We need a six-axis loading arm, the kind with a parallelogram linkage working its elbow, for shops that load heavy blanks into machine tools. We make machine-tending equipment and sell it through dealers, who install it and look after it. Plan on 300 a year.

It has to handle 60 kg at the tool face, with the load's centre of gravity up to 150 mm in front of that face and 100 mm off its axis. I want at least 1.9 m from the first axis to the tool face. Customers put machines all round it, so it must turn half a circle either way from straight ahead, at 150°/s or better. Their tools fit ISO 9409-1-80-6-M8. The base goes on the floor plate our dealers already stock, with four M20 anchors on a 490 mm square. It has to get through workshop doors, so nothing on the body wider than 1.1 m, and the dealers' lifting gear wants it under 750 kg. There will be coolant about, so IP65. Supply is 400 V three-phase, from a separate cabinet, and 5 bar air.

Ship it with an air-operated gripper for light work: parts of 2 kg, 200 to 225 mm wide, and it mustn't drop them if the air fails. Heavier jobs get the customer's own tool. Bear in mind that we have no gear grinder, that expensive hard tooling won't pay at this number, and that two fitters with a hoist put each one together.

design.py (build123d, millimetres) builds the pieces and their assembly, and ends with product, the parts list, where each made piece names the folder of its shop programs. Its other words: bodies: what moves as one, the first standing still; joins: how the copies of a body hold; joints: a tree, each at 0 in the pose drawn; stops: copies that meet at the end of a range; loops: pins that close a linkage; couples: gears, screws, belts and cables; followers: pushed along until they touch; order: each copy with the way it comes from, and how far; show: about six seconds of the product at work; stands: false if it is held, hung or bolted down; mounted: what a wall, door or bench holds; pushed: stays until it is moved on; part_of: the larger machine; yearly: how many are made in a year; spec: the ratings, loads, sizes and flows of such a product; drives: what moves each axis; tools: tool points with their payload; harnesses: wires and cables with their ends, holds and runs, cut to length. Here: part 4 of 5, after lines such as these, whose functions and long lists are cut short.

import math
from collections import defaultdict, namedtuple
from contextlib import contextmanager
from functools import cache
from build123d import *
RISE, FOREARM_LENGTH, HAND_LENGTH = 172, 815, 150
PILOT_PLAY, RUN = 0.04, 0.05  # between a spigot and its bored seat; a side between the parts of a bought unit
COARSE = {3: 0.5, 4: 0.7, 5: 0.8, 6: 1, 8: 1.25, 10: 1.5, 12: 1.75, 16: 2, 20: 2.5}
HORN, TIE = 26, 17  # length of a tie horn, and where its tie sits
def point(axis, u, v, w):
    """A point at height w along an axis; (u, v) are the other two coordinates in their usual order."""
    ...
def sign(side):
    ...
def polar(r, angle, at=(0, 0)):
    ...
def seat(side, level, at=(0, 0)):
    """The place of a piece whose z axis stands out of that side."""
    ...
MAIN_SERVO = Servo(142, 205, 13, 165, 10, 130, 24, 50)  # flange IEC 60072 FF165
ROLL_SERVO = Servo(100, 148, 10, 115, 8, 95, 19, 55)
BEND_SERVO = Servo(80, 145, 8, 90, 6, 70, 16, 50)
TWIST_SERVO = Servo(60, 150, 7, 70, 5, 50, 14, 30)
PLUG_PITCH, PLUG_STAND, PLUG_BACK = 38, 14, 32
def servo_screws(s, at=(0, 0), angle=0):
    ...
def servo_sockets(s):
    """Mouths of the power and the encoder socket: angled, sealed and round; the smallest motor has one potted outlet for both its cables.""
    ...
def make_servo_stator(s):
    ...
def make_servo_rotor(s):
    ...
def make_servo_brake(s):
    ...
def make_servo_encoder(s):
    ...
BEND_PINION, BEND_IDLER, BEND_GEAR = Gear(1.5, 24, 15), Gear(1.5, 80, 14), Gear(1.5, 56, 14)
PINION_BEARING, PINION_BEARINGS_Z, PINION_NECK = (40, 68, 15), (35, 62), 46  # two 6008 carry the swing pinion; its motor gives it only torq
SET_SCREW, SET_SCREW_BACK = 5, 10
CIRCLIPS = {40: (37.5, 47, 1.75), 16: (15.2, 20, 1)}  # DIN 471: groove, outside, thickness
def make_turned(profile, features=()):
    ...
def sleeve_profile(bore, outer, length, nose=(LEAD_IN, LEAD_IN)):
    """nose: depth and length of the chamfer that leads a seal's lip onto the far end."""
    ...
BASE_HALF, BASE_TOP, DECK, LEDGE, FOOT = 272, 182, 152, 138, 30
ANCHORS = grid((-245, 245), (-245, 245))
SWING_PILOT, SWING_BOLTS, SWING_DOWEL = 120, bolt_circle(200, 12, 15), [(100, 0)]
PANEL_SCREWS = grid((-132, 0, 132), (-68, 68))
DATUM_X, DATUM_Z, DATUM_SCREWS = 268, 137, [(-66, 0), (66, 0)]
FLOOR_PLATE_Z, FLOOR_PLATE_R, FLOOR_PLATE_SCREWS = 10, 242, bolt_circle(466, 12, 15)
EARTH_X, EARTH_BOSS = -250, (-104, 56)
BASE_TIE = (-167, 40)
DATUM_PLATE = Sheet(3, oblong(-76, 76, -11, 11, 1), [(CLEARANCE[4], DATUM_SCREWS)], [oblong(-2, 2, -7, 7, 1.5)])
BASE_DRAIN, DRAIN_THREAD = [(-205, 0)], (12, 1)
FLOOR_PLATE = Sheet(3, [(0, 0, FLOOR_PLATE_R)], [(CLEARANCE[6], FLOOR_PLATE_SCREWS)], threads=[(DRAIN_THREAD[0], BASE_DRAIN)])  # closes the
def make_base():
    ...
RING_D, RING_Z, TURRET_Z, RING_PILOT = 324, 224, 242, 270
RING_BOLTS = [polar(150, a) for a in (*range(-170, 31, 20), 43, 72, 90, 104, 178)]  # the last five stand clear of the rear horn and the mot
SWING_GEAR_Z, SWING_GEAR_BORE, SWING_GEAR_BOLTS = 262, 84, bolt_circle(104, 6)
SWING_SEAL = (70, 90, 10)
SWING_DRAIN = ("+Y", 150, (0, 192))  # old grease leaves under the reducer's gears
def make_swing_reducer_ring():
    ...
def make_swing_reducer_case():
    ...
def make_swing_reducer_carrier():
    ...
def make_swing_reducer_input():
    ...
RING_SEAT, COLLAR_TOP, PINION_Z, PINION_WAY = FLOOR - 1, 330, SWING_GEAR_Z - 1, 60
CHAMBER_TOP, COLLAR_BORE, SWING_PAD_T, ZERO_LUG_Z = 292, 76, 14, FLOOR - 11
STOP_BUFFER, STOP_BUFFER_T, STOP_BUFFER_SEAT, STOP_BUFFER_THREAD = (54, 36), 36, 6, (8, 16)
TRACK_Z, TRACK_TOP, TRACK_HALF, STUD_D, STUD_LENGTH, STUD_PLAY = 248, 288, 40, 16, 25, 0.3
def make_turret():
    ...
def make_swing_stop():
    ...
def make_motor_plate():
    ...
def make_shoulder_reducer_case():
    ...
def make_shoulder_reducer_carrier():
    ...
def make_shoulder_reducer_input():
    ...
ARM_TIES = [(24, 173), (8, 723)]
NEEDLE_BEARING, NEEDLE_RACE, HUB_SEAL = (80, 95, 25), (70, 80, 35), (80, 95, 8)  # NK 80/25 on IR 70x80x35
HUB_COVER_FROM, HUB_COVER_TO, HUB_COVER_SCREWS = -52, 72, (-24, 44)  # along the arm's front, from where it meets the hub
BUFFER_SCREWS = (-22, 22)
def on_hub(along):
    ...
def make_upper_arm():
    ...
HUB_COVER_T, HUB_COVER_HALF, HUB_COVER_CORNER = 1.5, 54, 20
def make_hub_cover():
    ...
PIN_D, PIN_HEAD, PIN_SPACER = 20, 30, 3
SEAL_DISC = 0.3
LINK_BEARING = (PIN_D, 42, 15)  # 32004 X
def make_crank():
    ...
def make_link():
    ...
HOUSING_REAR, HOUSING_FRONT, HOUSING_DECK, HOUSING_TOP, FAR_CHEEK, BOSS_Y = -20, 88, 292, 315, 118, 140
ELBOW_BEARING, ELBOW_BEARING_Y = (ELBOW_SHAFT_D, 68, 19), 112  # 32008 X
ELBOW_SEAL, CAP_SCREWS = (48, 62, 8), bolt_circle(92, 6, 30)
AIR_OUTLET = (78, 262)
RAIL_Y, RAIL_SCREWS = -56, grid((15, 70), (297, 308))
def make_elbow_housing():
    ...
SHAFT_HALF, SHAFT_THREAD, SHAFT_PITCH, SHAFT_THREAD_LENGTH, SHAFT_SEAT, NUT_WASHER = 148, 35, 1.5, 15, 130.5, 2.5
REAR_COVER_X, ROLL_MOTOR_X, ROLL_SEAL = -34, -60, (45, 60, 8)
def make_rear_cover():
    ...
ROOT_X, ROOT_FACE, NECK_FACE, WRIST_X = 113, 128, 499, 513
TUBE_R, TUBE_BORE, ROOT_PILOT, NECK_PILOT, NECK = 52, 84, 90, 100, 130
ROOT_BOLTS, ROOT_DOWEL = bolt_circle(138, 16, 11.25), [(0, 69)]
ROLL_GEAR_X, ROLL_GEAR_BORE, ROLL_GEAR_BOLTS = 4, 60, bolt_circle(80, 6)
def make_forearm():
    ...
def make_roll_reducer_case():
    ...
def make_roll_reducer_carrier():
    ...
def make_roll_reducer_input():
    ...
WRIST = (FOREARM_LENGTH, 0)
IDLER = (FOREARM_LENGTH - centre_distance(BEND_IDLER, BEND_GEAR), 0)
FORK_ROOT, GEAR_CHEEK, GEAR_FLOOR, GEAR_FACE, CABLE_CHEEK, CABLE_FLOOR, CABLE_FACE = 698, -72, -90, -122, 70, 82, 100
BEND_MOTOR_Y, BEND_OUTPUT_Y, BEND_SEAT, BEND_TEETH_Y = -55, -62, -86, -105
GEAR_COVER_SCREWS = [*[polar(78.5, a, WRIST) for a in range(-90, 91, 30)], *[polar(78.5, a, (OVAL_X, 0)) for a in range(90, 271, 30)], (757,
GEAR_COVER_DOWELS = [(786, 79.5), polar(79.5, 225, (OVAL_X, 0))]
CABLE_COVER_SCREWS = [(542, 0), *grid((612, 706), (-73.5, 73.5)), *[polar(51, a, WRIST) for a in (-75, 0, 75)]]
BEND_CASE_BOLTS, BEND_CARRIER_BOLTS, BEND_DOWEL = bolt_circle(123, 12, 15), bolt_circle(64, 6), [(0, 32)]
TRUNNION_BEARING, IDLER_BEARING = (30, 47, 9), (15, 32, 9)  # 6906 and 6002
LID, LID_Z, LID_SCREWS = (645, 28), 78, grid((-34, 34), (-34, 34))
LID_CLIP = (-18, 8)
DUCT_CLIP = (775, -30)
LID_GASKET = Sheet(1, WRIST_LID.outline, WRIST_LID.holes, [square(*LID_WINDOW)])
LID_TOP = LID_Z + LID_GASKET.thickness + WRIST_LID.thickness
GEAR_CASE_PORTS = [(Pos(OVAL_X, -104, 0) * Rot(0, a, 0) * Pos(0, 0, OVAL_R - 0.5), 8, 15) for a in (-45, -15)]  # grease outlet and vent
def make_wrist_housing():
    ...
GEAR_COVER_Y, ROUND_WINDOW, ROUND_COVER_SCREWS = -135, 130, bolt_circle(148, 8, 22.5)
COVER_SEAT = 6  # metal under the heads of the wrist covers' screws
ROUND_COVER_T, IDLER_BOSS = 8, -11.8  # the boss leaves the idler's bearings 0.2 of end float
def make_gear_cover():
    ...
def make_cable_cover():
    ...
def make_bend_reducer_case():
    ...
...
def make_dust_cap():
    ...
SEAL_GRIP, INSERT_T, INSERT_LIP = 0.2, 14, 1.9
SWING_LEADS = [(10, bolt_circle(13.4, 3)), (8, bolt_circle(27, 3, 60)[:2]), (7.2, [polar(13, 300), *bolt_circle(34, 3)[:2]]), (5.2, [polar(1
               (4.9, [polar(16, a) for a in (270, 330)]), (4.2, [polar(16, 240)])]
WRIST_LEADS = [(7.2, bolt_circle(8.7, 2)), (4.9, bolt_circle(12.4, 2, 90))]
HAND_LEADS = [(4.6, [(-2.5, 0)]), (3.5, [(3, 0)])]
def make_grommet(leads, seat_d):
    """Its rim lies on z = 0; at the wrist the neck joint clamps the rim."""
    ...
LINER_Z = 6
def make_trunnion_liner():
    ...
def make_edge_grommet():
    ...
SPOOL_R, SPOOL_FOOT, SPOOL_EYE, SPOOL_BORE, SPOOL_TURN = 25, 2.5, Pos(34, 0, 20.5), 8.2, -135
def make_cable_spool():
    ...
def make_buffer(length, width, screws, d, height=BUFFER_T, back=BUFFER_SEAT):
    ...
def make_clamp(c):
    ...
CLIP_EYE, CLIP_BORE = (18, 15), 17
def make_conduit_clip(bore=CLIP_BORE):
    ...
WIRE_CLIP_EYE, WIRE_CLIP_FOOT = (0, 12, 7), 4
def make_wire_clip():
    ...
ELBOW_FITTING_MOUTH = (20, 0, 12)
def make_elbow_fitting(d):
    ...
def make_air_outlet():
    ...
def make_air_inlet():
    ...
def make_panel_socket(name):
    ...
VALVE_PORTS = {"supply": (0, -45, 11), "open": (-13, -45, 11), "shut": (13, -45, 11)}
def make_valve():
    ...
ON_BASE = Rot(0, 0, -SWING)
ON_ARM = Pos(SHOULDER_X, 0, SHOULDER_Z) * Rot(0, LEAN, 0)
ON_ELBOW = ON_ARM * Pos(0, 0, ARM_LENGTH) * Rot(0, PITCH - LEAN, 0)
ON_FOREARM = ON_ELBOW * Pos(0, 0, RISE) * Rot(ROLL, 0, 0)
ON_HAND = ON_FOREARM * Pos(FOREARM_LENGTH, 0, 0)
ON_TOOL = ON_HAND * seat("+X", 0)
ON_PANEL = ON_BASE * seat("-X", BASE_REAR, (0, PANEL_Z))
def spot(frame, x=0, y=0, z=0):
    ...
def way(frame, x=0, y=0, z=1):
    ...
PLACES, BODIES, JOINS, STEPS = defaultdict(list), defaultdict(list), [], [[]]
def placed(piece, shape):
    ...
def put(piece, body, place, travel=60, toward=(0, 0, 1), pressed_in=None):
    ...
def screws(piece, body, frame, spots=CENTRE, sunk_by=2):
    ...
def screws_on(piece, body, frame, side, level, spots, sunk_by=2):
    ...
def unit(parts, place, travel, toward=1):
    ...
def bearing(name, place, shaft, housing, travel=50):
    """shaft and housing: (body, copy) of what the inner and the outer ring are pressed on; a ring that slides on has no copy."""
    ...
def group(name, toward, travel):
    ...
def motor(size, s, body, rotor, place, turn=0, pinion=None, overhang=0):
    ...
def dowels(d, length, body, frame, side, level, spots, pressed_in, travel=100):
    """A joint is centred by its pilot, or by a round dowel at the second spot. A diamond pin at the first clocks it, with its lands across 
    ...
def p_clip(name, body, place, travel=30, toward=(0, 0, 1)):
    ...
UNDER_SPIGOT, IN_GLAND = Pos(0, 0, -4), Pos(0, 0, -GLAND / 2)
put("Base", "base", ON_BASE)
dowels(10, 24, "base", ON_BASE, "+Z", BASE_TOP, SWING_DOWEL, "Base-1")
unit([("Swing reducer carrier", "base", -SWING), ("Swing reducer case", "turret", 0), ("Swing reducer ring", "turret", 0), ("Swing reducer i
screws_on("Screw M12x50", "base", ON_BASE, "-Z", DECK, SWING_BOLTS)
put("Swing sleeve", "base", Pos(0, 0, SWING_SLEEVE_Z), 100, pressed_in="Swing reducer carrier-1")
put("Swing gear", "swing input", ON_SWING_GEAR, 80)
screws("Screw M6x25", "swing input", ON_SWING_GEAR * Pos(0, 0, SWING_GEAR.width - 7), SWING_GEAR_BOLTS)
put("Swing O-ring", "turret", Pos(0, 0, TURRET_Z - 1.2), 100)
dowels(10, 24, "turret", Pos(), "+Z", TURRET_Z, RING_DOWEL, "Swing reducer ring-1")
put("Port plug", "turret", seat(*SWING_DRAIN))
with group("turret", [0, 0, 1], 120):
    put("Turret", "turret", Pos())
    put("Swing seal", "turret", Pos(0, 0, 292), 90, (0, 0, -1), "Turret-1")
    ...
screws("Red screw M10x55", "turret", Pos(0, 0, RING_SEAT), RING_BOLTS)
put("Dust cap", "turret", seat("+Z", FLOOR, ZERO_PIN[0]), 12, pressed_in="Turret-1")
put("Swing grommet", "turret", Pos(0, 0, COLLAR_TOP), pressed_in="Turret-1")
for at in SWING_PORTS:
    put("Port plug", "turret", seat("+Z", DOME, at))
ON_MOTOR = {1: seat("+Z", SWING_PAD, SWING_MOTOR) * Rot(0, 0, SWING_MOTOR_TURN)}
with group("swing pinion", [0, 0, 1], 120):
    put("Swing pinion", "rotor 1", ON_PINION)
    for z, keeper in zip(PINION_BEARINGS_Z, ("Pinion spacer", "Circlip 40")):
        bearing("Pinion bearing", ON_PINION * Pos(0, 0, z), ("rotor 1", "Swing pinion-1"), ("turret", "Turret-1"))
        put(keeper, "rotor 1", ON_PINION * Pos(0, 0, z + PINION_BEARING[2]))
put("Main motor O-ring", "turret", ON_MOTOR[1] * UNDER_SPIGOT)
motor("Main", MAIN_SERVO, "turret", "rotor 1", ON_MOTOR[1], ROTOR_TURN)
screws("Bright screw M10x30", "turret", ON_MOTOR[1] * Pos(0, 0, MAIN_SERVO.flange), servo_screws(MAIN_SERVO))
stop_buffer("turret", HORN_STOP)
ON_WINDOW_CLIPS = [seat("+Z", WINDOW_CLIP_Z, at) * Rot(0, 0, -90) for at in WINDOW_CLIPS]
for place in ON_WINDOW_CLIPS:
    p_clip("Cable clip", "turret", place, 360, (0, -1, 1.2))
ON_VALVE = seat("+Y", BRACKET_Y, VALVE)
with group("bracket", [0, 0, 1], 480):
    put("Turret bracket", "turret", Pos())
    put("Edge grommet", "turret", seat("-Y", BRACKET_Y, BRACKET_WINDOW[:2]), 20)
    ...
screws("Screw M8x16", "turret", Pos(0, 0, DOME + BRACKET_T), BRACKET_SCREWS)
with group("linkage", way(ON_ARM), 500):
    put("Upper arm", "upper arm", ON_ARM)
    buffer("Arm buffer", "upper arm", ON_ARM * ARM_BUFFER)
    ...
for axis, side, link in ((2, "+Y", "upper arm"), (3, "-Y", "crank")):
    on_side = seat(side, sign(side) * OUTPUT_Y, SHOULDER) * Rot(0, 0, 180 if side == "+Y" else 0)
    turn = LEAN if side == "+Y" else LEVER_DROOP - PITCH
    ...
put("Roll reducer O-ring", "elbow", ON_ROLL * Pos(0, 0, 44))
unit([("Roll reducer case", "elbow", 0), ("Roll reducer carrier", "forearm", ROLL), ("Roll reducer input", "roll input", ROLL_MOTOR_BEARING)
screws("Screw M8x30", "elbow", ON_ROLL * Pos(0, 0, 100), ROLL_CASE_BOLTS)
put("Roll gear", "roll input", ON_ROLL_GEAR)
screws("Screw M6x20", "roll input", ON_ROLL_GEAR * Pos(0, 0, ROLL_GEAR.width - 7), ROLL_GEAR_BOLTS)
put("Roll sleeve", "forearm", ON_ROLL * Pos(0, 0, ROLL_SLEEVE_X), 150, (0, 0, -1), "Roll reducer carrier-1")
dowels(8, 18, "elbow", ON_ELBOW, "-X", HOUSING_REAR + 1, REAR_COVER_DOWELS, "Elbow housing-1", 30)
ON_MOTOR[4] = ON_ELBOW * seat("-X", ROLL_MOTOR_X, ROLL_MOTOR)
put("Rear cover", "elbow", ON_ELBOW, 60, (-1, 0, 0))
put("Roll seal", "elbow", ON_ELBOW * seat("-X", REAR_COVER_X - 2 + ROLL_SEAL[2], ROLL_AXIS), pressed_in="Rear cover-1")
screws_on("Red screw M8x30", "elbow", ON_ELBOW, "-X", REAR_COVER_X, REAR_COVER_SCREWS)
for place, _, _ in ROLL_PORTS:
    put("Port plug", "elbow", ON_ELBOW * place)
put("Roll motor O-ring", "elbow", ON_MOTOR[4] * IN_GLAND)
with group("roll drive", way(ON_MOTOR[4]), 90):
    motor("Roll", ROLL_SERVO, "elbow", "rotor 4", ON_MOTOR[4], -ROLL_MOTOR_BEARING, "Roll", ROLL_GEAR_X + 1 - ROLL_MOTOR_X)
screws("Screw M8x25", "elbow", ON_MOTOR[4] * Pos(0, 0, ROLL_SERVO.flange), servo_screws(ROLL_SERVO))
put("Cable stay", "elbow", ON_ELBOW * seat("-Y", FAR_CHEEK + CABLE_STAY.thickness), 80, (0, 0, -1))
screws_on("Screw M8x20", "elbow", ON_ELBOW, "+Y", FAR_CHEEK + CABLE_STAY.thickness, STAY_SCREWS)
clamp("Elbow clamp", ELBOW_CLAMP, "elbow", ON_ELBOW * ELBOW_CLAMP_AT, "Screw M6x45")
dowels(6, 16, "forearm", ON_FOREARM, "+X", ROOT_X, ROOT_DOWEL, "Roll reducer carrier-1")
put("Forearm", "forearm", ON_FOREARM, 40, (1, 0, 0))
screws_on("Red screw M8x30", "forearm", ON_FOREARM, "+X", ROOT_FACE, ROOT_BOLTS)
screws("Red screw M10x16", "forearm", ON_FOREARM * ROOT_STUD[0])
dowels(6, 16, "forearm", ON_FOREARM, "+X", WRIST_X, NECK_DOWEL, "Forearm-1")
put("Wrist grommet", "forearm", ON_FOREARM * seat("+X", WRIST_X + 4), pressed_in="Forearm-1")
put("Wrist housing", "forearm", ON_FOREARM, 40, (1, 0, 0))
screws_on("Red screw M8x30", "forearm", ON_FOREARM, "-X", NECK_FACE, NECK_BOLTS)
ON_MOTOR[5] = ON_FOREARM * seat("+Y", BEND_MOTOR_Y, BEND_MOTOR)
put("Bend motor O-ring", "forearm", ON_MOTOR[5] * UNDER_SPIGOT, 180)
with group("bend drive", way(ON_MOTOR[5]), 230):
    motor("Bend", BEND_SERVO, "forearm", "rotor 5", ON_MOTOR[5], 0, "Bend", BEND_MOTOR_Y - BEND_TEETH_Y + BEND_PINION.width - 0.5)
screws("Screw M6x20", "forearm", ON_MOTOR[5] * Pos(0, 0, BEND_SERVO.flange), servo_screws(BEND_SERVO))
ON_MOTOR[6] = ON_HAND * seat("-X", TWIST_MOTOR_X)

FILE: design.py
with group("hand", way(ON_TOOL), 220):
    put("Tilting body", "hand", ON_HAND)
    put("Twist reducer O-ring", "hand", ON_TOOL * Pos(0, 0, TWIST_BACK) * IN_GLAND)
    with group("twist reducer", way(ON_TOOL), 40):  # its pin is pressed in on the bench, with the output's back on the anvil
        unit([("Twist reducer output", "tool", 0), ("Twist reducer case", "hand", 0), ("Twist reducer input", "rotor 6", 0)], ON_TOOL, 40)
        dowels(6, 16, "tool", ON_TOOL, "+Z", TWIST_OUTPUT_X, TWIST_DOWEL, "Twist reducer output-1")
    screws("Red screw M5x30", "hand", ON_TOOL * Pos(0, 0, 105), TWIST_CASE_BOLTS)
    put("Twist motor O-ring", "hand", ON_MOTOR[6] * IN_GLAND, 130)
    motor("Twist", TWIST_SERVO, "hand", "rotor 6", ON_MOTOR[6])
    screws("Screw M5x16", "hand", ON_MOTOR[6] * Pos(0, 0, TWIST_SERVO.flange), servo_screws(TWIST_SERVO))
ON_BEND = ON_FOREARM * seat("-Y", BEND_OUTPUT_Y, WRIST)
put("Bend reducer O-ring", "forearm", ON_FOREARM * seat("-Y", BEND_SEAT, WRIST) * IN_GLAND)
dowels(6, 16, "hand", ON_BEND, "+Z", 0, BEND_DOWEL, "Tilting body-1")
bearing("Trunnion bearing", ON_HAND * seat("+Y", CABLE_FLOOR - TRUNNION_BEARING[2]), ("hand", None), ("forearm", "Wrist housing-1"))
ON_TRUNNION = ON_HAND * seat("+Y", EAR_Y - TRUNNION_SEAT) * Rot(0, 0, SPOOL_TURN)
put("Trunnion", "hand", ON_TRUNNION, pressed_in="Tilting body-1")
# the reducer is bolted to the hand first, and its case is screwed tight where the trunnion has centred it
unit([("Bend reducer case", "forearm", 0), ("Bend reducer carrier", "hand", 0), ("Bend reducer input", "bend input", 0)], ON_BEND, 70)
screws("Screw M8x45", "hand", ON_BEND * Pos(0, 0, 29), BEND_CARRIER_BOLTS)
screws("Screw M6x20", "forearm", ON_BEND * Pos(0, 0, 32), BEND_CASE_BOLTS)
put("Trunnion liner", "hand", ON_TRUNNION, pressed_in="Trunnion-1")
ON_SPOOL = ON_TRUNNION * Pos(0, 0, TRUNNION_LENGTH)
put("Cable spool", "hand", ON_SPOOL)
screws("Screw M3x6", "hand", ON_SPOOL * Pos(0, 0, SPOOL_FOOT), SPOOL_SCREWS, 12)
ON_BEND_GEAR = ON_FOREARM * seat("-Y", BEND_TEETH_Y, WRIST)
put("Bend gear", "bend input", ON_BEND_GEAR)
put("Circlip 16", "bend input", ON_BEND_GEAR * Pos(0, 0, BEND_GEAR.width))
put("Idler shaft", "forearm", ON_FOREARM * seat("-Y", GEAR_FLOOR, IDLER), pressed_in="Wrist housing-1")
ON_IDLER = ON_FOREARM * seat("-Y", BEND_TEETH_Y, IDLER)

with group("idler", way(ON_IDLER), 50):
    put("Idler gear", "idler", ON_IDLER * Rot(0, 0, 180 / BEND_IDLER.teeth))
    bearing("Idler bearing", ON_IDLER * Pos(0, 0, 7) * Rot(180, 0, 0), ("forearm", None), ("idler", "Idler gear-1"))
    put("Idler spacer", "forearm", ON_IDLER * Pos(0, 0, 7))
    bearing("Idler bearing", ON_IDLER * Pos(0, 0, 9), ("forearm", None), ("idler", "Idler gear-1"))
dowels(5, 12, "forearm", ON_FOREARM, "-Y", GEAR_FACE, GEAR_COVER_DOWELS, "Wrist housing-1")
put("Gear cover", "forearm", ON_FOREARM, 40, (0, -1, 0))
screws_on("Red screw M5x16", "forearm", ON_FOREARM, "-Y", GEAR_FACE - COVER_SEAT, GEAR_COVER_SCREWS, 40)
ON_ROUND_COVER = ON_FOREARM * seat("-Y", GEAR_COVER_Y, IDLER)
put("Round cover O-ring", "forearm", ON_ROUND_COVER * IN_GLAND)
put("Round cover", "forearm", ON_ROUND_COVER)
screws_on("Red screw M4x10", "forearm", ON_ROUND_COVER, "+Z", ROUND_COVER_T - 4.5, ROUND_COVER_SCREWS, 40)
put("Grease plug", "forearm", ON_FOREARM * seat("-Y", GEAR_COVER_Y - 1, WRIST))
for place, _, _ in GEAR_CASE_PORTS:
    put("Port plug", "forearm", ON_FOREARM * place)
put("Tool flange", "tool", ON_TOOL)
screws("Screw M8x20", "tool", ON_TOOL * Pos(0, 0, FLANGE_SEAT), TWIST_OUTPUT_BOLTS)

# gripper
dowels(8, 18, "tool", ON_TOOL, "+Z", HAND_LENGTH - 1, TOOL_DOWEL, "Tool flange-1")
put("Tool adapter", "tool", ON_TOOL)
screws("Screw M8x20", "tool", ON_TOOL * Pos(0, 0, ADAPTER_SEAT), TOOL_BOLTS)
dowels(6, 16, "tool", ON_TOOL, "+Z", GRIPPER_Z, GRIPPER_DOWELS, "Tool adapter-1")
unit([("Gripper body", "tool", 0), ("Gripper jaw", "jaw 1", 0), ("Gripper jaw", "jaw 2", 180)], ON_TOOL, 40)
screws("Screw M8x90", "tool", ON_TOOL * Pos(0, 0, GRIPPER_END), GRIPPER_BOLTS)
for jaw, turn in (("jaw 1", 0), ("jaw 2", 180)):
    put("Finger", jaw, ON_TOOL * Rot(0, 0, turn), 40, (1, 0, 0))
    screws_on("Bright screw M6x16", jaw, ON_TOOL * Rot(0, 0, turn), "+X", JAW_IN + JAW_T - 4, FINGER_SCREWS)
ON_PORTS = [ON_TOOL * seat("+Y", GRIPPER_DEPTH, at) * Rot(0, 0, -90) for at in PORTS]
for place in ON_PORTS:
    put("Gripper fitting", "tool", place, 20)

# holders of the harness, then the covers that close over it
ON_AIR_OUTLET = ON_ELBOW * seat("-X", HOUSING_REAR + 2, AIR_OUTLET)
put("Air outlet", "elbow", ON_AIR_OUTLET, 20)
ON_CLIPS = [ON_ELBOW * seat("-Y", RAIL_Y, RAIL_SCREWS[1]) * Rot(0, 0, 180), ON_FOREARM * seat("+Z", LID_TOP, LID) * Pos(*LID_CLIP) * Rot(0, 0, 35), ON_HAND * seat("+Z", HAND_CLIP_Z, HAND_CLIP) * Rot(0, 0, -72)]
p_clip("Conduit clip", "elbow", ON_CLIPS[0])
p_clip("Conduit clip", "hand", ON_CLIPS[2])
ON_WIRE_CLIP = ON_FOREARM * seat("+Y", CABLE_FLOOR, DUCT_CLIP)
put("Wire clip", "forearm", ON_WIRE_CLIP)
screws("Bright screw M4x10", "forearm", ON_WIRE_CLIP * Pos(0, 0, WIRE_CLIP_FOOT))
ON_EARTH = ON_BASE * seat("-X", EARTH_X, EARTH_BOSS)
screws("Bright screw M6x12", "base", ON_EARTH)
with group("connector plate", way(ON_PANEL), 80):
    put("Connector plate", "base", ON_PANEL)
    for name, (at, pitch, _) in PANEL_SOCKETS.items():
        on_socket = ON_PANEL * Pos(*at, CONNECTOR_PLATE.thickness)
        put(f"{name} socket", "base", on_socket)
        screws("Bright screw M4x10", "base", on_socket * Pos(0, 0, 4), socket_screws(pitch))
    for at in AIR_INLETS:
        put("Air inlet", "base", ON_PANEL * Pos(*at, CONNECTOR_PLATE.thickness), 25)
    screws("Bright screw M6x12", "base", ON_PANEL * Pos(*EARTH_STUD) * Rot(180, 0, 0))
    put("Earth nut", "base", ON_PANEL * Pos(*EARTH_STUD, CONNECTOR_PLATE.thickness))
screws("Bright screw M6x16", "base", ON_PANEL * Pos(0, 0, CONNECTOR_PLATE.thickness), PANEL_SCREWS)
ON_BATTERY = ON_PANEL * Pos(*BOARD, CONNECTOR_PLATE.thickness)
ON_BOARD = ON_BATTERY * Pos(0, 0, -STANDOFF) * Rot(180, 0, 0)
with group("battery cover", way(ON_PANEL), 80):
    put("Battery cover", "base", ON_BATTERY)
    for at in BOARD_HOLES:
        put("Standoff", "base", ON_BOARD * Pos(*at, -STANDOFF), 25)
    screws("Screw M3x6", "base", ON_BATTERY * Pos(0, 0, BATTERY_COVER.thickness), BOARD_HOLES)
    put("Encoder board", "base", ON_BOARD, 30)
    screws("Screw M3x5", "base", ON_BOARD * Pos(0, 0, BOARD_T), BOARD_HOLES)
screws("Bright screw M4x8", "base", ON_BATTERY * Pos(0, 0, BATTERY_COVER.thickness), BATTERY_SCREWS)
ON_FLOOR_PLATE = ON_BASE * seat("-Z", FLOOR_PLATE_Z)
put("Floor plate", "base", ON_FLOOR_PLATE, 20)
screws("Bright screw M6x12", "base", ON_FLOOR_PLATE * Pos(0, 0, FLOOR_PLATE.thickness), FLOOR_PLATE_SCREWS)
put("Drain valve", "base", ON_FLOOR_PLATE * Pos(*BASE_DRAIN[0], FLOOR_PLATE.thickness), 20)
put("Motor hood", "hand", ON_HAND)
screws_on("Bright screw M4x10", "hand", ON_HAND, "+Z", DECK_Z + 1, HOOD_SCREWS)
put("Cable cover", "forearm", ON_FOREARM, 40, (0, 1, 0))
screws_on("Red screw M5x16", "forearm", ON_FOREARM, "+Y", CABLE_FACE + COVER_SEAT, CABLE_COVER_SCREWS)
put("Lid gasket", "forearm", ON_FOREARM * seat("+Z", LID_Z, LID))
put("Wrist lid", "forearm", ON_FOREARM * seat("+Z", LID_Z + LID_GASKET.thickness, LID))
screws("Bright screw M4x16", "forearm", ON_FOREARM * seat("+Z", LID_TOP, LID), LID_SCREWS)
p_clip("Conduit clip", "forearm", ON_CLIPS[1])
put("Hub cover", "upper arm", ON_ARM, 120, (1, 0, 0))
for along in HUB_COVER_SCREWS:
    screws("Bright screw M5x8", "upper arm", ON_ARM * on_hub(along) * Pos(0, 0, HUB_COVER_T))
ON_DATUM = ON_BASE * seat("+X", DATUM_X, (0, DATUM_Z))
put("Datum plate", "base", ON_DATUM)
screws("Bright screw M4x10", "base", ON_DATUM * Pos(0, 0, DATUM_PLATE.thickness), DATUM_SCREWS)
for at in ANCHORS:
    put("Anchor washer", "base", ON_BASE * seat("+Z", FOOT, at))
    put("Anchor screw", "base", ON_BASE * seat("+Z", FOOT + 3, at))

# ---------------------------------------------------------------- wiring
# The controller stands in its own cabinet on 400 V three-phase; its two-channel stop circuit cuts all six drives and drops the brakes.
# Power socket:  drives 1 to 3, 400 V, 12.5 A (32 A for the fraction of a second of a start), by 6x2.5 PTFE cables; drives 4 to 6, 2.6, 2.4 and 1.9 A (8 A peak), by 6x0.5 cables.
#                Each cable also carries its motor's earth and its brake output, 24 V, 0.9 A or 0.4 A.
#                The socket's two leading earth contacts go to the base and to the plate by 2.5 mm2; its clamp takes the six screens.
# Signal socket: 5 V, 0.6 A and six RS-485 pairs to the encoder board, which adds 3.6 V from its cell. Three screened, twisted pairs go right up to
#                each encoder; the screen is earthed by pin 7, the board's standoffs and the plate.
#                A 24 V output, 0.1 A, opens the gripper by its valve; without current the valve's spring keeps it shut.
# Air, 5 bar:    one hose feeds the gripper valve, the other the coupling on the elbow. Non-return valves in the inlets keep the grip if the supply fails.
# Motors 5 and 6 have sealed round plugs: M17 for 630 V with a leading earth pin, M12 for the encoder. Motor 6's two potted cables cross axis 5 and plug in under the cable cover
MOTORS = {1: ("Main", 1, MAIN_SERVO, 12.5), 2: ("Main", 2, MAIN_SERVO, 12.5), 3: ("Main", 3, MAIN_SERVO, 12.5), 4: ("Roll", 1, ROLL_SERVO, 2.6), 5: ("Bend", 1, BEND_SERVO, 2.4), 6: ("Twist", 1, TWIST_SERVO, 1.9)}
WRIST_AXES = (5, 6)
ON_TURRET, ON_ELBOW_CLAMP = Pos(), ON_ELBOW * ELBOW_CLAMP_AT


def end_on(copy, by, frame, at, out, **more):
    return {"on": copy, "by": by, "at": spot(frame, *at), "out": way(frame, *out), **more}


def held(how, copy, frame, at=(0, 0, 0), along=(0, 0, 1), **more):
    return {how: copy, "at": spot(frame, *at), "along": way(frame, *along), **more}


def via(frame, *points):
    return [spot(frame, *p) for p in points]


def hose(kind, d, start, end):
    return {"kind": kind, "d": d, "from": start, "to": end}


def cable(kind, start, end, cores, first_pin=0, prefix=""):
    return {"kind": kind, "from": start, "to": end, "cores": [[net, str(first_pin + pin), f"{prefix}{pin}", colour, amps] for pin, (net, colour, amps) in enumerate(cores, 1)]}


ENDS = {
    **{name.lower(): end_on("Connector plate-1", "heavy-duty", ON_PANEL, (*at, CONNECTOR_PLATE.thickness - 20), (0, 0, -1), drawn=f"{name} socket-1", amps=amps, keyed="coding pins")
       for name, (at, _, amps) in PANEL_SOCKETS.items()},
    "earth": end_on("Connector plate-1", "ring M6", ON_PANEL, (*EARTH_STUD, 0), (0, -1, 0), row=way(ON_PANEL, 0, 0, -1)),
    "frame": end_on("Base-1", "ring M6", ON_EARTH, (0, 0, 0), (0, -1, 0), row=way(ON_EARTH)),
    "header": {"board": "Encoder board-1", "ref": "J7"},
    **{f"inlet {k}": end_on(f"Air inlet-{k}", "fitting", ON_PANEL, (*at, CONNECTOR_PLATE.thickness - 18), (0, 0, -1)) for k, at in enumerate(AIR_INLETS, 1)},
    **{f"valve {port}": end_on("Gripper valve-1", "fitting", ON_VALVE, at, (0, -1, 0)) for port, at in VALVE_PORTS.items()},
    "solenoid": end_on("Gripper valve-1", "M8 3", ON_VALVE, (0, 46, 22), (0, 0, 1)),
    "outlet": end_on("Air outlet-1", "fitting", ON_AIR_OUTLET, (0, 0, 34), (0, 0, 1)),
    **{f"gripper {port}": end_on(f"Gripper fitting-{k}", "fitting", ON_PORTS[k - 1], ELBOW_FITTING_MOUTH, (1, 0, 0)) for k, port in enumerate(("open", "shut"), 1)},
}
WIRES = [["PE", "power.PE1", "earth.1", "2.5 mm2 flex green-yellow"], ["PE", "power.PE2", "frame.1", "2.5 mm2 flex green-yellow"],
         *[[net, f"signal.{pin}", f"header.{pin}", f"AWG24 {colour}", 0.3] for pin, (net, colour) in enumerate([("+5V", "red"), ("GND", "black")] * 2, 1)]]
HAND_ENDS, HAND_CABLES = {}, []
WRIST_PLUGS = {"motor": ("M17 7", (668, 102.5, -40)), "encoder": ("M12 8", (658, 100, -20))}  # kind, and where the pair of axis 6 lies
CABLES = [
    {"kind": "2x0.25 robot cable", "from": "signal", "to": "solenoid", "cores": [["GRIP", "21", "4", "brown", 0.1], ["0V", "22", "3", "blue", 0.1]]},
    hose("blue PU hose", 8, "inlet 1", "valve supply"),
    hose("blue PU hose", 8, "inlet 2", "outlet"),
    *[hose("black PU hose", 5, f"valve {port}", f"gripper {port}") for port in ("open", "shut")],
]
for axis, (size, number, servo, amps) in MOTORS.items():
    large, in_wrist = servo is MAIN_SERVO, axis in WRIST_AXES
    brake = 0.9 if large else 0.4
    power = [(f"U{axis}", "brown", amps), (f"V{axis}", "black", amps), (f"W{axis}", "grey", amps), ("PE", "green-yellow", 0), (f"BRAKE{axis}", "red", brake), ("0V", "blue", brake)]
    signal = [("+5V", "red", 0.1), ("GND", "black", 0.1), (f"D{axis}P", "white", 0.02), (f"D{axis}N", "green", 0.02), ("VBAT", "orange", 0.001), ("GND", "grey", 0.001)]
    ENDS[f"header {axis}"] = {"board": "Encoder board-1", "ref": f"J{axis}", "keyed": "numbered sleeves"}
    WIRES += [[net, f"signal.{pin}", f"header.{pin}", f"AWG26 {colour}", current] for pin, (net, colour, current) in enumerate(signal[2:4], 3 + 2 * axis)]
    signal.append(("SCREEN", "clear", 0))
    drive_end, encoder_end = (f"{use} {axis}" for use in WRIST_PLUGS)
    pairs = f"3x2x0.14 {'PTFE ' * in_wrist}screened robot cable"
    CABLES += [cable(f"6x{'2.5 PTFE' if large else '0.5'} screened robot cable", "power", drive_end, power, 6 * axis - 6),
               cable(pairs, f"header {axis}", encoder_end, signal)]
    if servo is TWIST_SERVO:
        for use, (plug, at) in WRIST_PLUGS.items():
            inline = {"by": plug, "body": "forearm", "at": spot(ON_FOREARM, *at), "row": way(ON_FOREARM), "fitted_in_place": True}
            ENDS[f"{use} {axis}"] = {**inline, "out": way(ON_FOREARM, -1, 0, 0), "mates": f"Hand.{use} plug"}
            HAND_ENDS[f"{use} plug"] = {**inline, "out": way(ON_FOREARM, 1, 0, 0), "mates": f"Arm.{use} {axis}"}
        HAND_ENDS["leads"] = end_on(f"{size} servo encoder-{number}", "lead", ON_MOTOR[axis], *servo_sockets(servo), (0, 0, -1), row=way(ON_MOTOR[axis], 1, 0, 0), pitch=0.8)
        leads = [cable("6x0.25 PTFE 600 V robot cable", "motor plug", "leads", power), cable(pairs.replace("0.14", "0.08"), "encoder plug", "leads", signal, prefix="E")]
        HAND_CABLES += [{**lead, "d": d} for lead, (d, _) in zip(leads, HAND_LEADS)]
    else:
        carrier, out = ("stator", 1) if servo is ROLL_SERVO else ("encoder", -1)
        for (use, (plug, _)), mouth in zip(WRIST_PLUGS.items(), servo_sockets(servo)):
            ENDS[f"{use} {axis}"] = end_on(f"{size} servo {carrier}-{number}", plug if in_wrist else "M17 7", ON_MOTOR[axis], mouth, (0, 0, out), row=way(ON_MOTOR[axis], 1, 0, 0), keyed="power and signal coding")

HOLDS = {
    "base": held("tie", "Base-1", ON_BASE, (BASE_TIE[0] + TIE, 0, BASE_TIE[1] + 24.5), (1, 0, 0)),
    "collar": held("by", "Swing grommet-1", ON_TURRET, (0, 0, COLLAR_TOP - INSERT_T / 2)),
    **{f"window {axis}": held("by", f"Cable clip-{k}", ON_WINDOW_CLIPS[k - 1], (0, *CLIP_EYE), (1, 0, 0)) for k, axis in ((1, 3), (2, 2))},
    "trunk": held("by", "Trunk clamp-1", TRUNK_CLAMP_AT),
    "shoulder": held("by", "Arm clamp-1", ARM_CLAMP_AT),
    **{f"arm {k}": held("tie", "Upper arm-1", ON_ARM, (x - 18.5, 0, z + TIE)) for k, (x, z) in enumerate(ARM_TIES, 1)},
    "elbow": held("by", "Elbow clamp-1", ON_ELBOW_CLAMP),
    "wrist": held("by", "Wrist grommet-1", ON_FOREARM, (WRIST_X + 4 - INSERT_T / 2, 0, 0), (1, 0, 0)),
    "rail clip": held("by", "Conduit clip-1", ON_CLIPS[0], (0, *CLIP_EYE), (1, 0, 0)),
    "lid clip": held("by", "Conduit clip-3", ON_CLIPS[1], (0, *CLIP_EYE), (1, 0, 0), after="Conduit clip-3"),
    "hand clip": held("by", "Conduit clip-2", ON_CLIPS[2], (0, *CLIP_EYE), (1, 0, 0)),
}
RUNS = [
    ["power", 145, *via(ON_PANEL, (-84, -10, -44), (-72, -22, -25), (-58, -50, -16)), "earth"],
    ["power", 190, *via(ON_BASE, (-245, -80, 108), (-205, -85, 100), (-215, -112, 108), (-250, -106, 100)), "frame"],
    {"via": ["signal", 200, *via(ON_PANEL, (4, 10, -70), (30, 45, -75), (55, 45, -50)), "header"], "cover": "twisted"},
    *[[name, length, "base"] for name, length in (("power", 185), ("signal", 155), ("inlet 1", 160), ("inlet 2", 160))],
    *[[f"header {axis}", 270, *via(ON_BASE, (-245, 100 + x, 98 + y), (-205, 85, 60), (-205, 25, 64)), "base"] for axis, (x, y) in ENCODER_HEADERS.items()],
    # a whole turn round the base winds and unwinds with axis 1
    ["base", 1280, *via(ON_BASE, (-85, -45, 55), (-45, -140, 42), (65, -170, 36), (175, -55, 36), (145, 110, 36), (15, 175, 40), (-85, 125, 60), (-70, 35, 90), (-10, 2, 140), (0, 0, 185), (0, 0, 290)), "collar", 77, "trunk"],
    # the cables of motors 1 and 3 branch off at the collar, and stay below the sweep of link and crank
    ["collar", 370, *via(ON_TURRET, (-6, -22, 378), (-42, -74, 390), (-104, -72, 366), (-146, -16, 390), (-155, 8, 440)), "motor 1"],
    ["collar", 310, *via(ON_TURRET, (-6, -20, 372), (-36, -64, 386), (-84, -66, 374), (-114, -28, 398), (-120, -8, 440)), "encoder 1"],
    {"via": ["trunk", 395, *via(ON_TURRET, (18, 8, 475), (70, 52, 498), (120, 98, 465), (142, 102, 400), (146, 120, 355)), "window 2"], "cover": "ties"},
    {"via": ["collar", 295, *via(ON_TURRET, (16, -8, 372), (62, -32, 390), (112, -66, 370), (140, -110, 348)), "window 3"], "cover": "ties"},
    *[[f"window {axis}", length, *via(ON_TURRET, (158, 215 * s, 346), (210 + ahead / 2, 250 * s, 385), (272 + ahead, 265 * s, 470), (291 + ahead, 315 * s, 555)), f"{use} {axis}"]
      for axis, s, uses in ((2, 1, ("encoder", "motor")), (3, -1, ("motor", "encoder"))) for use, ahead, length in zip(uses, (0, PLUG_PITCH), (420, 445))],
    ["trunk", 235, *via(ON_TURRET, (30, 12, 470), (82, 50, 484), (110, 66, 468)), "valve supply"],
    ["trunk", 345, *via(ON_TURRET, (25, 15, 465), (66, 55, 480), (92, 118, 435), (114, 152, 375)), "solenoid"],
    *[[f"valve {port}", length, *via(ON_TURRET, (x, 84, 485), (x - 26, 53, 505), (x - 22, 12, 513)), "shoulder"] for port, x, length in (("open", 106, 186), ("shut", 112, 196))],
    {"via": ["trunk", 205, *via(ON_TURRET, (35, 0, 480)), "shoulder"], "cover": "ties"},
    ["shoulder", 450, *via(ON_ARM, (-40, 0, 15), (0, 0, 90)), "arm 1"],
    {"via": ["arm 1", 560, "arm 2"], "cover": "ties"},
    ["arm 2", 430, *via(ON_ELBOW, (-10, 5, -45), (-120, 62, -22)), "elbow"],
    *[["elbow", 330, *via(ON_ELBOW, (-298, y - 10, 130), (-245, y - 5, 205)), name] for name, y in (("motor 4", 92), ("encoder 4", 130))],
    ["elbow", 465, *via(ON_ELBOW, (-308, 90, 145), (-250, 82, 240), (-150, 76, 268)), "outlet"],
    ["elbow", 985, *via(ON_ELBOW, (-295, 68, 120), (-220, 15, 182), (-60, 0, RISE), (120, 0, RISE), (470, 0, RISE)), "wrist"],
    ["wrist", 200, *via(ON_FOREARM, (556, -14, 12), (592, -48, 42), (636, -43, 51)), "motor 5"],
    ["wrist", 160, *via(ON_FOREARM, (552, -6, 16), (582, -28, 44), (613, -23, 51)), "encoder 5"],
    ["wrist", 175, *via(ON_FOREARM, (552, 16, -5), (568, 55, -18), (586, 92, -34)), "motor 6"],
    ["wrist", 175, *via(ON_FOREARM, (556, 16, 3), (570, 55, -4), (588, 92, -15)), "encoder 6"],
    {"via": ["elbow", 580, *via(ON_ELBOW, (-330, 55, 125), (-255, -20, 222), (-100, -65, 283)), "rail clip", 700, *via(ON_ELBOW, (130, -90, 258), (270, -95, 168), (420, -98, 145)), "lid clip",
             450, *via(ON_FOREARM, (720, 125, 112), (790, 128, 110), (825, 45, 90)), "hand clip"], "cover": "conduit 12"},
    *[["hand clip", 440, *via(ON_TOOL, (-10 * s, 72, 150), (-40 * s, 70, 240), (10 * s, 55, 300)), f"gripper {port}"] for port, s in (("open", -1), ("shut", 1))],
]
HAND_HOLDS = {"duct": held("by", "Wire clip-1", ON_WIRE_CLIP, WIRE_CLIP_EYE, (1, 0, 0)), "spool": held("by", "Cable spool-1", ON_SPOOL * SPOOL_EYE, along=(0, -1, 0)),
              "trunnion": held("by", "Trunnion liner-1", ON_TRUNNION, (*HAND_LEADS[0][1][0], LINER_Z + INSERT_T / 2))}
COIL = [tuple(point("Y", *polar(40 - 7 * k / 12, -90 + (450 - SPOOL_TURN) * k / 12), 89 + 20 * k / 12)) for k in range(12)]
HAND_RUNS = [
    ["motor plug", 59, "duct"],
    ["encoder plug", 85, "duct"],
    ["duct", 418, *via(ON_HAND, *COIL), "spool"],
    ["spool", 105, *via(ON_SPOOL, (28, -18, 20), (12, -21, 16), (0, -7, 3)), "trunnion"],
    ["trunnion", 115, *via(ON_HAND, (-3, 38, 6), (-13, 30, 22), (-27, 22, 38), (-48, 12, 39)), "leads"],
]
HARNESSES = [{"name": "Hand", "after": "Wire clip-1", "ends": HAND_ENDS, "holds": HAND_HOLDS, "runs": HAND_RUNS, "cables": HAND_CABLES},
             {"name": "Arm", "after": "@connector plate", "ends": ENDS, "holds": HOLDS, "runs": RUNS, "wires": WIRES, "cables": CABLES}]

if __name__ == "__main__":
    assembly = Compound(children=[
        *placed("Base", make_base()),  # Base
        *placed("Turret", make_turret()),  # Turret
        *placed("Motor plate", make_motor_plate()),  # Motor plate
        *placed("Upper arm", make_upper_arm()),  # Upper arm
        *placed("Crank", make_crank()),  # Crank
        *placed("Link", make_link()),  # Link
        *placed("Elbow housing", make_elbow_housing()),  # Elbow housing
        *placed("Forearm", make_forearm()),  # Forearm
        *placed("Rear cover", make_rear_cover()),  # Rear cover
        *placed("Wrist housing", make_wrist_housing()),  # Wrist housing
        *placed("Gear cover", make_gear_cover()),  # Gear cover
        *placed("Cable cover", make_cable_cover()),  # Cable cover
        *placed("Tilting body", make_tilting_body()),  # Tilting body
        *placed("Elbow cap", make_elbow_cap()),  # Elbow cap
        *placed("Round cover", make_round_cover()),  # Round cover
        *placed("Swing pinion", make_swing_pinion()),  # Swing pinion
        *placed("Roll pinion", make_roll_pinion()),  # Roll pinion
        *placed("Bend pinion", make_bend_pinion()),  # Bend pinion
        *placed("Swing gear", make_swing_gear()),  # Swing gear
        *placed("Roll gear", make_roll_gear()),  # Roll gear
        *placed("Bend gear", make_bend_gear()),  # Bend gear
        *placed("Idler gear", make_idler_gear()),  # Idler gear
        *placed("Idler shaft", make_idler_shaft()),  # Idler shaft
        *placed("Elbow shaft", make_elbow_shaft()),  # Elbow shaft
        *placed("Elbow spacer", make_elbow_spacer()),  # Elbow spacer
        *placed("Crank pin", make_crank_pin()),  # Crank pin
        *placed("Lever pin", make_lever_pin()),  # Lever pin
        *placed("Pin spacer", make_pin_spacer()),  # Pin spacer
        *placed("Cone spacer", make_cone_spacer()),  # Cone spacer
        *placed("Pinion spacer", make_pinion_spacer()),  # Pinion spacer
        *placed("Swing stop", make_swing_stop()),  # Swing stop
        *placed("Swing sleeve", make_swing_sleeve()),  # Swing sleeve
        *placed("Roll sleeve", make_roll_sleeve()),  # Roll sleeve
        *placed("Trunnion", make_trunnion()),  # Trunnion
        *placed("Locking pin", make_locking_pin()),  # Locking pin
        *placed("Tool flange", make_tool_flange()),  # Tool flange
        *placed("Tool adapter", make_tool_adapter()),  # Tool adapter
        *placed("Finger", make_finger()),  # Finger
        *placed("Motor hood", make_motor_hood()),  # Motor hood
        *placed("Cable spool", make_cable_spool()),  # Cable spool
        *placed("Hub cover", make_hub_cover()),  # Hub cover
        *placed("Turret bracket", make_turret_bracket()),  # Turret bracket
        *placed("Cable stay", make_cable_stay()),  # Cable stay
        *placed("Connector plate", make_connector_plate()),  # Connector plate
        *placed("Battery cover", make_battery_cover()),  # Battery cover
        *placed("Floor plate", make_floor_plate()),  # Floor plate
        *placed("Wrist lid", make_wrist_lid()),  # Wrist lid
        *placed("Lid gasket", make_lid_gasket()),  # Lid gasket
        *placed("Pin keeper", make_pin_keeper()),  # Pin keeper
        *placed("Datum plate", make_datum_plate()),  # Datum plate
        *placed("Encoder board", make_encoder_board()),  # Encoder board
        *placed("Main servo stator", make_servo_stator(MAIN_SERVO)),  # Main servo stator
        *placed("Main servo rotor", make_servo_rotor(MAIN_SERVO)),  # Main servo rotor
        *placed("Main servo brake", make_servo_brake(MAIN_SERVO)),  # Main servo brake
        *placed("Main servo encoder", make_servo_encoder(MAIN_SERVO)),  # Main servo encoder
        *placed("Roll servo stator", make_servo_stator(ROLL_SERVO)),  # Roll servo stator
        *placed("Roll servo rotor", make_servo_rotor(ROLL_SERVO)),  # Roll servo rotor
        *placed("Roll servo brake", make_servo_brake(ROLL_SERVO)),  # Roll servo brake
        *placed("Roll servo encoder", make_servo_encoder(ROLL_SERVO)),  # Roll servo encoder
        *placed("Bend servo stator", make_servo_stator(BEND_SERVO)),  # Bend servo stator
        *placed("Bend servo rotor", make_servo_rotor(BEND_SERVO)),  # Bend servo rotor
        *placed("Bend servo brake", make_servo_brake(BEND_SERVO)),  # Bend servo brake
        *placed("Bend servo encoder", make_servo_encoder(BEND_SERVO)),  # Bend servo encoder
        *placed("Twist servo stator", make_servo_stator(TWIST_SERVO)),  # Twist servo stator
        *placed("Twist servo rotor", make_servo_rotor(TWIST_SERVO)),  # Twist servo rotor
        *placed("Twist servo brake", make_servo_brake(TWIST_SERVO)),  # Twist servo brake
        *placed("Twist servo encoder", make_servo_encoder(TWIST_SERVO)),  # Twist servo encoder
        *placed("Swing reducer carrier", make_swing_reducer_carrier()),  # Swing reducer carrier
        *placed("Swing reducer case", make_swing_reducer_case()),  # Swing reducer case
        *placed("Swing reducer ring", make_swing_reducer_ring()),  # Swing reducer ring
        *placed("Swing reducer input", make_swing_reducer_input()),  # Swing reducer input
        *placed("Shoulder reducer case", make_shoulder_reducer_case()),  # Shoulder reducer case
        *placed("Shoulder reducer carrier", make_shoulder_reducer_carrier()),  # Shoulder reducer carrier
        *placed("Shoulder reducer input", make_shoulder_reducer_input()),  # Shoulder reducer input
        *placed("Roll reducer case", make_roll_reducer_case()),  # Roll reducer case
        *placed("Roll reducer carrier", make_roll_reducer_carrier()),  # Roll reducer carrier
        *placed("Roll reducer input", make_roll_reducer_input()),  # Roll reducer input
        *placed("Bend reducer case", make_bend_reducer_case()),  # Bend reducer case
        *placed("Bend reducer carrier", make_bend_reducer_carrier()),  # Bend reducer carrier
        *placed("Bend reducer input", make_bend_reducer_input()),  # Bend reducer input
        *placed("Twist reducer case", make_twist_reducer_case()),  # Twist reducer case
        *placed("Twist reducer output", make_twist_reducer_output()),  # Twist reducer output
        *placed("Twist reducer input", make_twist_reducer_input()),  # Twist reducer input
        *placed("Gripper body", make_gripper_body()),  # Gripper body
        *placed("Gripper jaw", make_gripper_jaw()),  # Gripper jaw
        *placed("Set screw", make_set_screw(SET_SCREW, 6)),  # Set screw
        *placed("Port plug", make_set_screw(8, 8)),  # Port plug
        *placed("Locknut", make_locknut()),  # Locknut
        *placed("Grease fitting", make_grease_fitting()),  # Grease fitting
        *placed("Grease plug", make_grease_plug()),  # Grease plug
        *placed("Drain valve", make_drain_valve()),  # Drain valve
        *placed("Conduit clip", make_conduit_clip()),  # Conduit clip
        *placed("Cable clip", make_conduit_clip(14)),  # Cable clip
        *placed("Edge grommet", make_edge_grommet()),  # Edge grommet
        *placed("Wire clip", make_wire_clip()),  # Wire clip
        *placed("Air inlet", make_air_inlet()),  # Air inlet
        *placed("Air outlet", make_air_outlet()),  # Air outlet
        *placed("Power socket", make_panel_socket("Power")),  # Power socket
        *placed("Signal socket", make_panel_socket("Signal")),  # Signal socket
        *placed("Pinion bearing inner ring", make_inner_ring(PINION_BEARING)),  # Pinion bearing inner ring
        *placed("Pinion bearing outer ring", make_outer_ring(PINION_BEARING)),  # Pinion bearing outer ring
        *placed("Elbow bearing inner ring", make_inner_ring(ELBOW_BEARING)),  # Elbow bearing inner ring
        *placed("Elbow bearing outer ring", make_outer_ring(ELBOW_BEARING)),  # Elbow bearing outer ring
        *placed("Link bearing inner ring", make_inner_ring(LINK_BEARING)),  # Link bearing inner ring
        *placed("Link bearing outer ring", make_outer_ring(LINK_BEARING)),  # Link bearing outer ring
        *placed("Trunnion bearing inner ring", make_inner_ring(TRUNNION_BEARING)),  # Trunnion bearing inner ring
        *placed("Trunnion bearing outer ring", make_outer_ring(TRUNNION_BEARING)),  # Trunnion bearing outer ring
        *placed("Idler bearing inner ring", make_inner_ring(IDLER_BEARING)),  # Idler bearing inner ring
        *placed("Idler bearing outer ring", make_outer_ring(IDLER_BEARING)),  # Idler bearing outer ring
        *placed("Needle bearing", make_ring(NEEDLE_BEARING[0] + 2 * RUN, *NEEDLE_BEARING[1:])),  # Needle bearing
        *placed("Needle race", make_turned(sleeve_profile(*NEEDLE_RACE))),  # Needle race
        *placed("Hub seal", make_lip_seal(HUB_SEAL)),  # Hub seal
        *placed("Swing seal", make_lip_seal(SWING_SEAL)),  # Swing seal
        *placed("Elbow seal", make_lip_seal(ELBOW_SEAL)),  # Elbow seal
        *placed("Roll seal", make_lip_seal(ROLL_SEAL)),  # Roll seal
        *placed("Swing O-ring", make_o_ring(*O_RINGS["Swing"])),  # Swing O-ring
        *placed("Shoulder O-ring", make_o_ring(*O_RINGS["Shoulder"])),  # Shoulder O-ring
        *placed("Main motor O-ring", make_o_ring(*O_RINGS["Main motor"])),  # Main motor O-ring
        *placed("Shoulder motor O-ring", make_o_ring(*O_RINGS["Shoulder motor"])),  # Shoulder motor O-ring
        *placed("Roll reducer O-ring", make_o_ring(*O_RINGS["Roll reducer"])),  # Roll reducer O-ring
        *placed("Roll motor O-ring", make_o_ring(*O_RINGS["Roll motor"])),  # Roll motor O-ring
        *placed("Bend motor O-ring", make_o_ring(*O_RINGS["Bend motor"])),  # Bend motor O-ring
        *placed("Bend reducer O-ring", make_o_ring(*O_RINGS["Bend reducer"])),  # Bend reducer O-ring
        *placed("Round cover O-ring", make_o_ring(*O_RINGS["Round cover"])),  # Round cover O-ring
        *placed("Twist reducer O-ring", make_o_ring(*O_RINGS["Twist reducer"])),  # Twist reducer O-ring
        *placed("Twist motor O-ring", make_o_ring(*O_RINGS["Twist motor"])),  # Twist motor O-ring
        *placed("Dowel 8x18", make_dowel(8, 18)),  # Dowel 8x18
        *placed("Dowel 6x16", make_dowel(6, 16)),  # Dowel 6x16
        *placed("Dowel 5x12", make_dowel(5, 12)),  # Dowel 5x12
        *placed("Diamond pin 10x24", make_diamond_pin(10, 24)),  # Diamond pin 10x24
        *placed("Diamond pin 8x18", make_diamond_pin(8, 18)),  # Diamond pin 8x18

        *placed("Diamond pin 6x16", make_diamond_pin(6, 16)),  # Diamond pin 6x16
        *placed("Diamond pin 5x12", make_diamond_pin(5, 12)),  # Diamond pin 5x12
        *placed("Pin washer", make_ring(17, 30, 3)),  # Pin washer
        *placed("Pin nut", make_nut(16, 24, 14.8)),  # Pin nut
        *placed("Earth nut", make_nut(6, 10, 5.2)),  # Earth nut
        *placed("Circlip 16", make_circlip(*CIRCLIPS[16])),  # Circlip 16
        *placed("Circlip 40", make_circlip(*CIRCLIPS[40])),  # Circlip 40
        *placed("Sealing disc", make_ring(PIN_D + 0.1, LINK_BEARING[1] - 2, SEAL_DISC)),  # Sealing disc
        *placed("Nut washer", make_ring(SHAFT_THREAD + 0.1, 45, NUT_WASHER)),  # Nut washer
        *placed("Idler spacer", make_ring(IDLER_BEARING[0] + 0.1, 21, 2)),  # Idler spacer
        *placed("Friction ring", make_ring(STUD_D, 24, 3)),  # Friction ring
        *placed("Stop stud", make_stop_stud()),  # Stop stud
        *placed("Dust cap", make_dust_cap()),  # Dust cap
        *placed("Swing grommet", make_grommet(SWING_LEADS, COLLAR_BORE)),  # Swing grommet
        *placed("Wrist grommet", make_grommet(WRIST_LEADS, TUBE_BORE)),  # Wrist grommet
        *placed("Trunnion liner", make_trunnion_liner()),  # Trunnion liner
        *placed("Anchor washer", make_ring(21, 37, 3)),  # Anchor washer
        *placed("Standoff", make_nut(3, 5.5, STANDOFF)),  # Standoff
        *placed("Buffer", make_buffer(76, 40, BUFFER_SCREWS, 6)),  # Buffer
        *placed("Arm buffer", make_buffer(76, 22, BUFFER_SCREWS, 6)),  # Arm buffer
        *placed("Swing buffer", make_buffer(*STOP_BUFFER, (0,), 8, STOP_BUFFER_T, STOP_BUFFER_SEAT)),  # Swing buffer
        *placed("Trunk clamp", make_clamp(TRUNK_CLAMP)),  # Trunk clamp
        *placed("Arm clamp", make_clamp(ARM_CLAMP)),  # Arm clamp
        *placed("Elbow clamp", make_clamp(ELBOW_CLAMP)),  # Elbow clamp
        *placed("Gripper fitting", make_elbow_fitting(5)),  # Gripper fitting
        *placed("Gripper valve", make_valve()),  # Gripper valve
        *placed("Anchor screw", make_screw(20, FOOT + 3)),  # Anchor screw
        *placed("Bright screw M10x30", make_screw(10, 30)),  # Bright screw M10x30
        *placed("Bright screw M4x8", make_screw(4, 8)),  # Bright screw M4x8
        *placed("Bright screw M4x10", make_screw(4, 10)),  # Bright screw M4x10
        *placed("Bright screw M4x16", make_screw(4, 16)),  # Bright screw M4x16
        *placed("Bright screw M5x8", make_screw(5, 8)),  # Bright screw M5x8
        *placed("Bright screw M6x12", make_screw(6, 12)),  # Bright screw M6x12
        *placed("Bright screw M6x16", make_screw(6, 16)),  # Bright screw M6x16
        *placed("Red screw M10x16", make_screw(10, 16)),  # Red screw M10x16
        *placed("Red screw M10x55", make_screw(10, 55)),  # Red screw M10x55
        *placed("Red screw M4x10", make_screw(4, 10)),  # Red screw M4x10
        *placed("Red screw M5x16", make_screw(5, 16)),  # Red screw M5x16
        *placed("Red screw M5x30", make_screw(5, 30)),  # Red screw M5x30
        *placed("Red screw M8x30", make_screw(8, 30)),  # Red screw M8x30
        *placed("Red screw M8x65", make_screw(8, 65)),  # Red screw M8x65
        *placed("Screw M12x50", make_screw(12, 50)),  # Screw M12x50
        *placed("Screw M12x80", make_screw(12, 80)),  # Screw M12x80
        *placed("Screw M3x5", make_screw(3, 5)),  # Screw M3x5
        *placed("Screw M3x6", make_screw(3, 6)),  # Screw M3x6
        *placed("Screw M4x30", make_screw(4, 30)),  # Screw M4x30
        *placed("Screw M5x16", make_screw(5, 16)),  # Screw M5x16
        *placed("Screw M6x10", make_screw(6, 10)),  # Screw M6x10
        *placed("Screw M6x16", make_screw(6, 16)),  # Screw M6x16
        *placed("Screw M6x20", make_screw(6, 20)),  # Screw M6x20
        *placed("Screw M6x25", make_screw(6, 25)),  # Screw M6x25
        *placed("Screw M6x45", make_screw(6, 45)),  # Screw M6x45
        *placed("Screw M6x75", make_screw(6, 75)),  # Screw M6x75
        *placed("Screw M6x80", make_screw(6, 80)),  # Screw M6x80
        *placed("Screw M8x12", make_screw(8, 12)),  # Screw M8x12
        *placed("Screw M8x16", make_screw(8, 16)),  # Screw M8x16
        *placed("Screw M8x20", make_screw(8, 20)),  # Screw M8x20
        *placed("Screw M8x25", make_screw(8, 25)),  # Screw M8x25
        *placed("Screw M8x30", make_screw(8, 30)),  # Screw M8x30
        *placed("Screw M8x45", make_screw(8, 45)),  # Screw M8x45
        *placed("Screw M8x90", make_screw(8, 90)),  # Screw M8x90
    ])

# ---------------------------------------------------------------- product
RED, BLACK = "#ee3f2c paint", "#17171a paint"
IRON, CAST_ALLOY, BAR_ALLOY, GEAR_STEEL, SHEET, PLATE = "ductile iron", "aluminium A356", "aluminium 6061-T6", "alloy steel 42CrMo4", "steel DC01", "mild steel S235"
MADE = {
    "Base": (IRON, RED),
    "Turret": (IRON, RED),
    "Motor plate": (IRON, RED),
    "Upper arm": (IRON, RED),
    "Crank": (IRON, RED),
    "Link": (IRON, RED),
    "Elbow housing": (CAST_ALLOY, RED),
    "Forearm": (CAST_ALLOY, RED),
    "Rear cover": (CAST_ALLOY, RED),
    "Wrist housing": (CAST_ALLOY, RED),
    "Gear cover": (CAST_ALLOY, RED),
    "Cable cover": (CAST_ALLOY, RED),
    "Tilting body": (IRON, RED),
    "Elbow cap": (BAR_ALLOY, RED),
    "Round cover": (BAR_ALLOY, RED),
    "Swing pinion": (GEAR_STEEL, "steel"),
    "Roll pinion": (GEAR_STEEL, "steel"),
    "Bend pinion": (GEAR_STEEL, "steel"),
    "Swing gear": (GEAR_STEEL, "steel"),
    "Roll gear": (GEAR_STEEL, "steel"),
    "Bend gear": (GEAR_STEEL, "steel"),
    "Idler gear": (GEAR_STEEL, "steel"),
    "Idler shaft": (GEAR_STEEL, "steel"),
    "Elbow shaft": (GEAR_STEEL, "steel"),
    "Elbow spacer": (GEAR_STEEL, "steel"),
    "Crank pin": (GEAR_STEEL, RED),
    "Lever pin": (GEAR_STEEL, "blackened steel"),
    "Pin spacer": (GEAR_STEEL, "blackened steel"),
    "Cone spacer": (GEAR_STEEL, "steel"),
    "Pinion spacer": ("steel C45", "steel"),
    "Swing stop": ("steel C45", RED),
    "Swing sleeve": ("steel C45", "blackened steel"),
    "Roll sleeve": ("steel C45", "blackened steel"),
    "Trunnion": (GEAR_STEEL, "blackened steel"),
    "Locking pin": (GEAR_STEEL, "blackened steel"),
    "Tool flange": (GEAR_STEEL, "blackened steel"),
    "Tool adapter": (BAR_ALLOY, "aluminium"),
    "Finger": (BAR_ALLOY, "aluminium"),
    "Motor hood": ("PA12", RED),
    "Cable spool": ("PA12", "white plastic"),
    "Hub cover": (SHEET, BLACK),
    "Turret bracket": (PLATE, BLACK),
    "Cable stay": (PLATE, BLACK),
    "Connector plate": (PLATE, "zinc steel"),  # unpainted, so that it earths the sockets and screens
    "Battery cover": (SHEET, "zinc steel"),
    "Floor plate": (SHEET, "zinc steel"),
    "Wrist lid": (PLATE, RED),
    "Lid gasket": ("rubber NBR", "black rubber"),
    "Pin keeper": (SHEET, RED),
    "Datum plate": (SHEET, "blackened steel"),
    "Encoder board": ("FR4", "green plastic"),
}


def threads(side, level, spots, d, depth, male=False, pitch=0):
    return [{"male": male, "d": d, "pitch": pitch or COARSE[d], "from": list(point(side, *at, level)), "to": list(point(side, *at, level - sign(side) * depth))} for at in spots]


def bought(name, finish, grams, material="steel", **more):
    return {"bought": name, "finish": finish, "material": material, "grams": grams, **more}


SERVOS = {"Main": ("4.5 kW 17.9 Nm 4500 rpm", 17000), "Roll": ("1.1 kW 3.5 Nm 5000 rpm", 5600), "Bend": ("1 kW 3.2 Nm 5000 rpm", 3600), "Twist": ("600 W 1.9 Nm 6000 rpm", 2200)}
SERVO_SHARES = {"stator": 0.56, "rotor": 0.22, "brake": 0.16, "encoder": 0.06}
SWING_REDUCER = "hollow cycloidal reducer 35:1, 1960 Nm, with main bearings and seal"
SHOULDER_REDUCER = "cycloidal reducer 238 across, 156:1, 1600 Nm at 15 rpm, 4000 Nm in starting, 45 rpm at most, with main bearings for 4000 Nm of tilt and seal"
ROLL_REDUCER = "hollow cycloidal reducer 33:1, 490 Nm, with main bearings and seal"
BEND_REDUCER = "flat cycloidal reducer 41:1, 245 Nm, with main bearings and seal"
TWIST_REDUCER = "compact cycloidal reducer 112 across, 81:1, 122 Nm, 305 Nm in starting, 60 rpm at most, with main bearings for 400 Nm of tilt and seal"
GRIPPER = "wide parallel gripper, double-acting air cylinder with rack synchroniser, stroke 70"
BEARINGS = {"Pinion": ("ball bearing 6008-2RZ C3 40x68x15", 190), "Elbow": ("tapered roller bearing 32008 X 40x68x19", 280), "Link": ("tapered roller bearing 32004 X 20x42x15", 100),
            "Trunnion": ("ball bearing 6906-2RS C3 30x47x9", 50), "Idler": ("sealed ball bearing C3 15x32x9", 30)}
PIECES = {
    **{name: {"folder": name.lower().replace(" ", "_"), "material": material, "finish": finish} for name, (material, finish) in MADE.items()},
    **{f"{size} servo {part}": bought(f"servo motor 400 V {rating} with 24 V brake and absolute encoder", "steel" if part == "rotor" else BLACK, round(grams * share))
       for size, (rating, grams) in SERVOS.items() for part, share in SERVO_SHARES.items()},
    **{f"{name} bearing {ring} ring": bought(kind, "steel", round(grams * share)) for name, (kind, grams) in BEARINGS.items() for ring, share in (("inner", 0.5), ("outer", 0.5))},
    **{name: {"bought": "ISO4762 " + name.split()[-1], "finish": {"Red": RED, "Bright": "zinc steel"}.get(name.split()[0], "blackened steel")} for name in PLACES if "crew M" in name},
    "Swing reducer carrier": bought(SWING_REDUCER, "blackened steel", 24000, threads=threads("-Z", BASE_TOP, SWING_BOLTS, 12, 25)),
    "Swing reducer case": bought(SWING_REDUCER, RED, 4800, threads=threads(*SWING_DRAIN[:2], SWING_DRAIN[2:], 8, 14)),
    "Swing reducer ring": bought(SWING_REDUCER, "steel", 4800, threads=threads("+Z", TURRET_Z, RING_BOLTS, 10, TURRET_Z - RING_Z)),
    "Swing reducer input": bought(SWING_REDUCER, "steel", 1800, threads=threads("+Z", SWING_GEAR_Z, SWING_GEAR_BOLTS, 6, 11)),
    "Shoulder reducer case": bought(SHOULDER_REDUCER, "steel", 7100),
    "Shoulder reducer carrier": bought(SHOULDER_REDUCER, "steel", 13700),
    "Shoulder reducer input": bought(SHOULDER_REDUCER, "steel", 680),
    "Roll reducer case": bought(ROLL_REDUCER, RED, 4700),
    "Roll reducer carrier": bought(ROLL_REDUCER, "steel", 9000, threads=threads("+Z", ROOT_X, ROOT_BOLTS, 8, 18)),
    "Roll reducer input": bought(ROLL_REDUCER, "steel", 1400, threads=threads("-Z", ROLL_GEAR_X, ROLL_GEAR_BOLTS, 6, 13)),
    "Bend reducer case": bought(BEND_REDUCER, "steel", 1200),
    "Bend reducer carrier": bought(BEND_REDUCER, "steel", 1700),
    "Bend reducer input": bought(BEND_REDUCER, "steel", 180),
    "Twist reducer case": bought(TWIST_REDUCER, RED, 850),
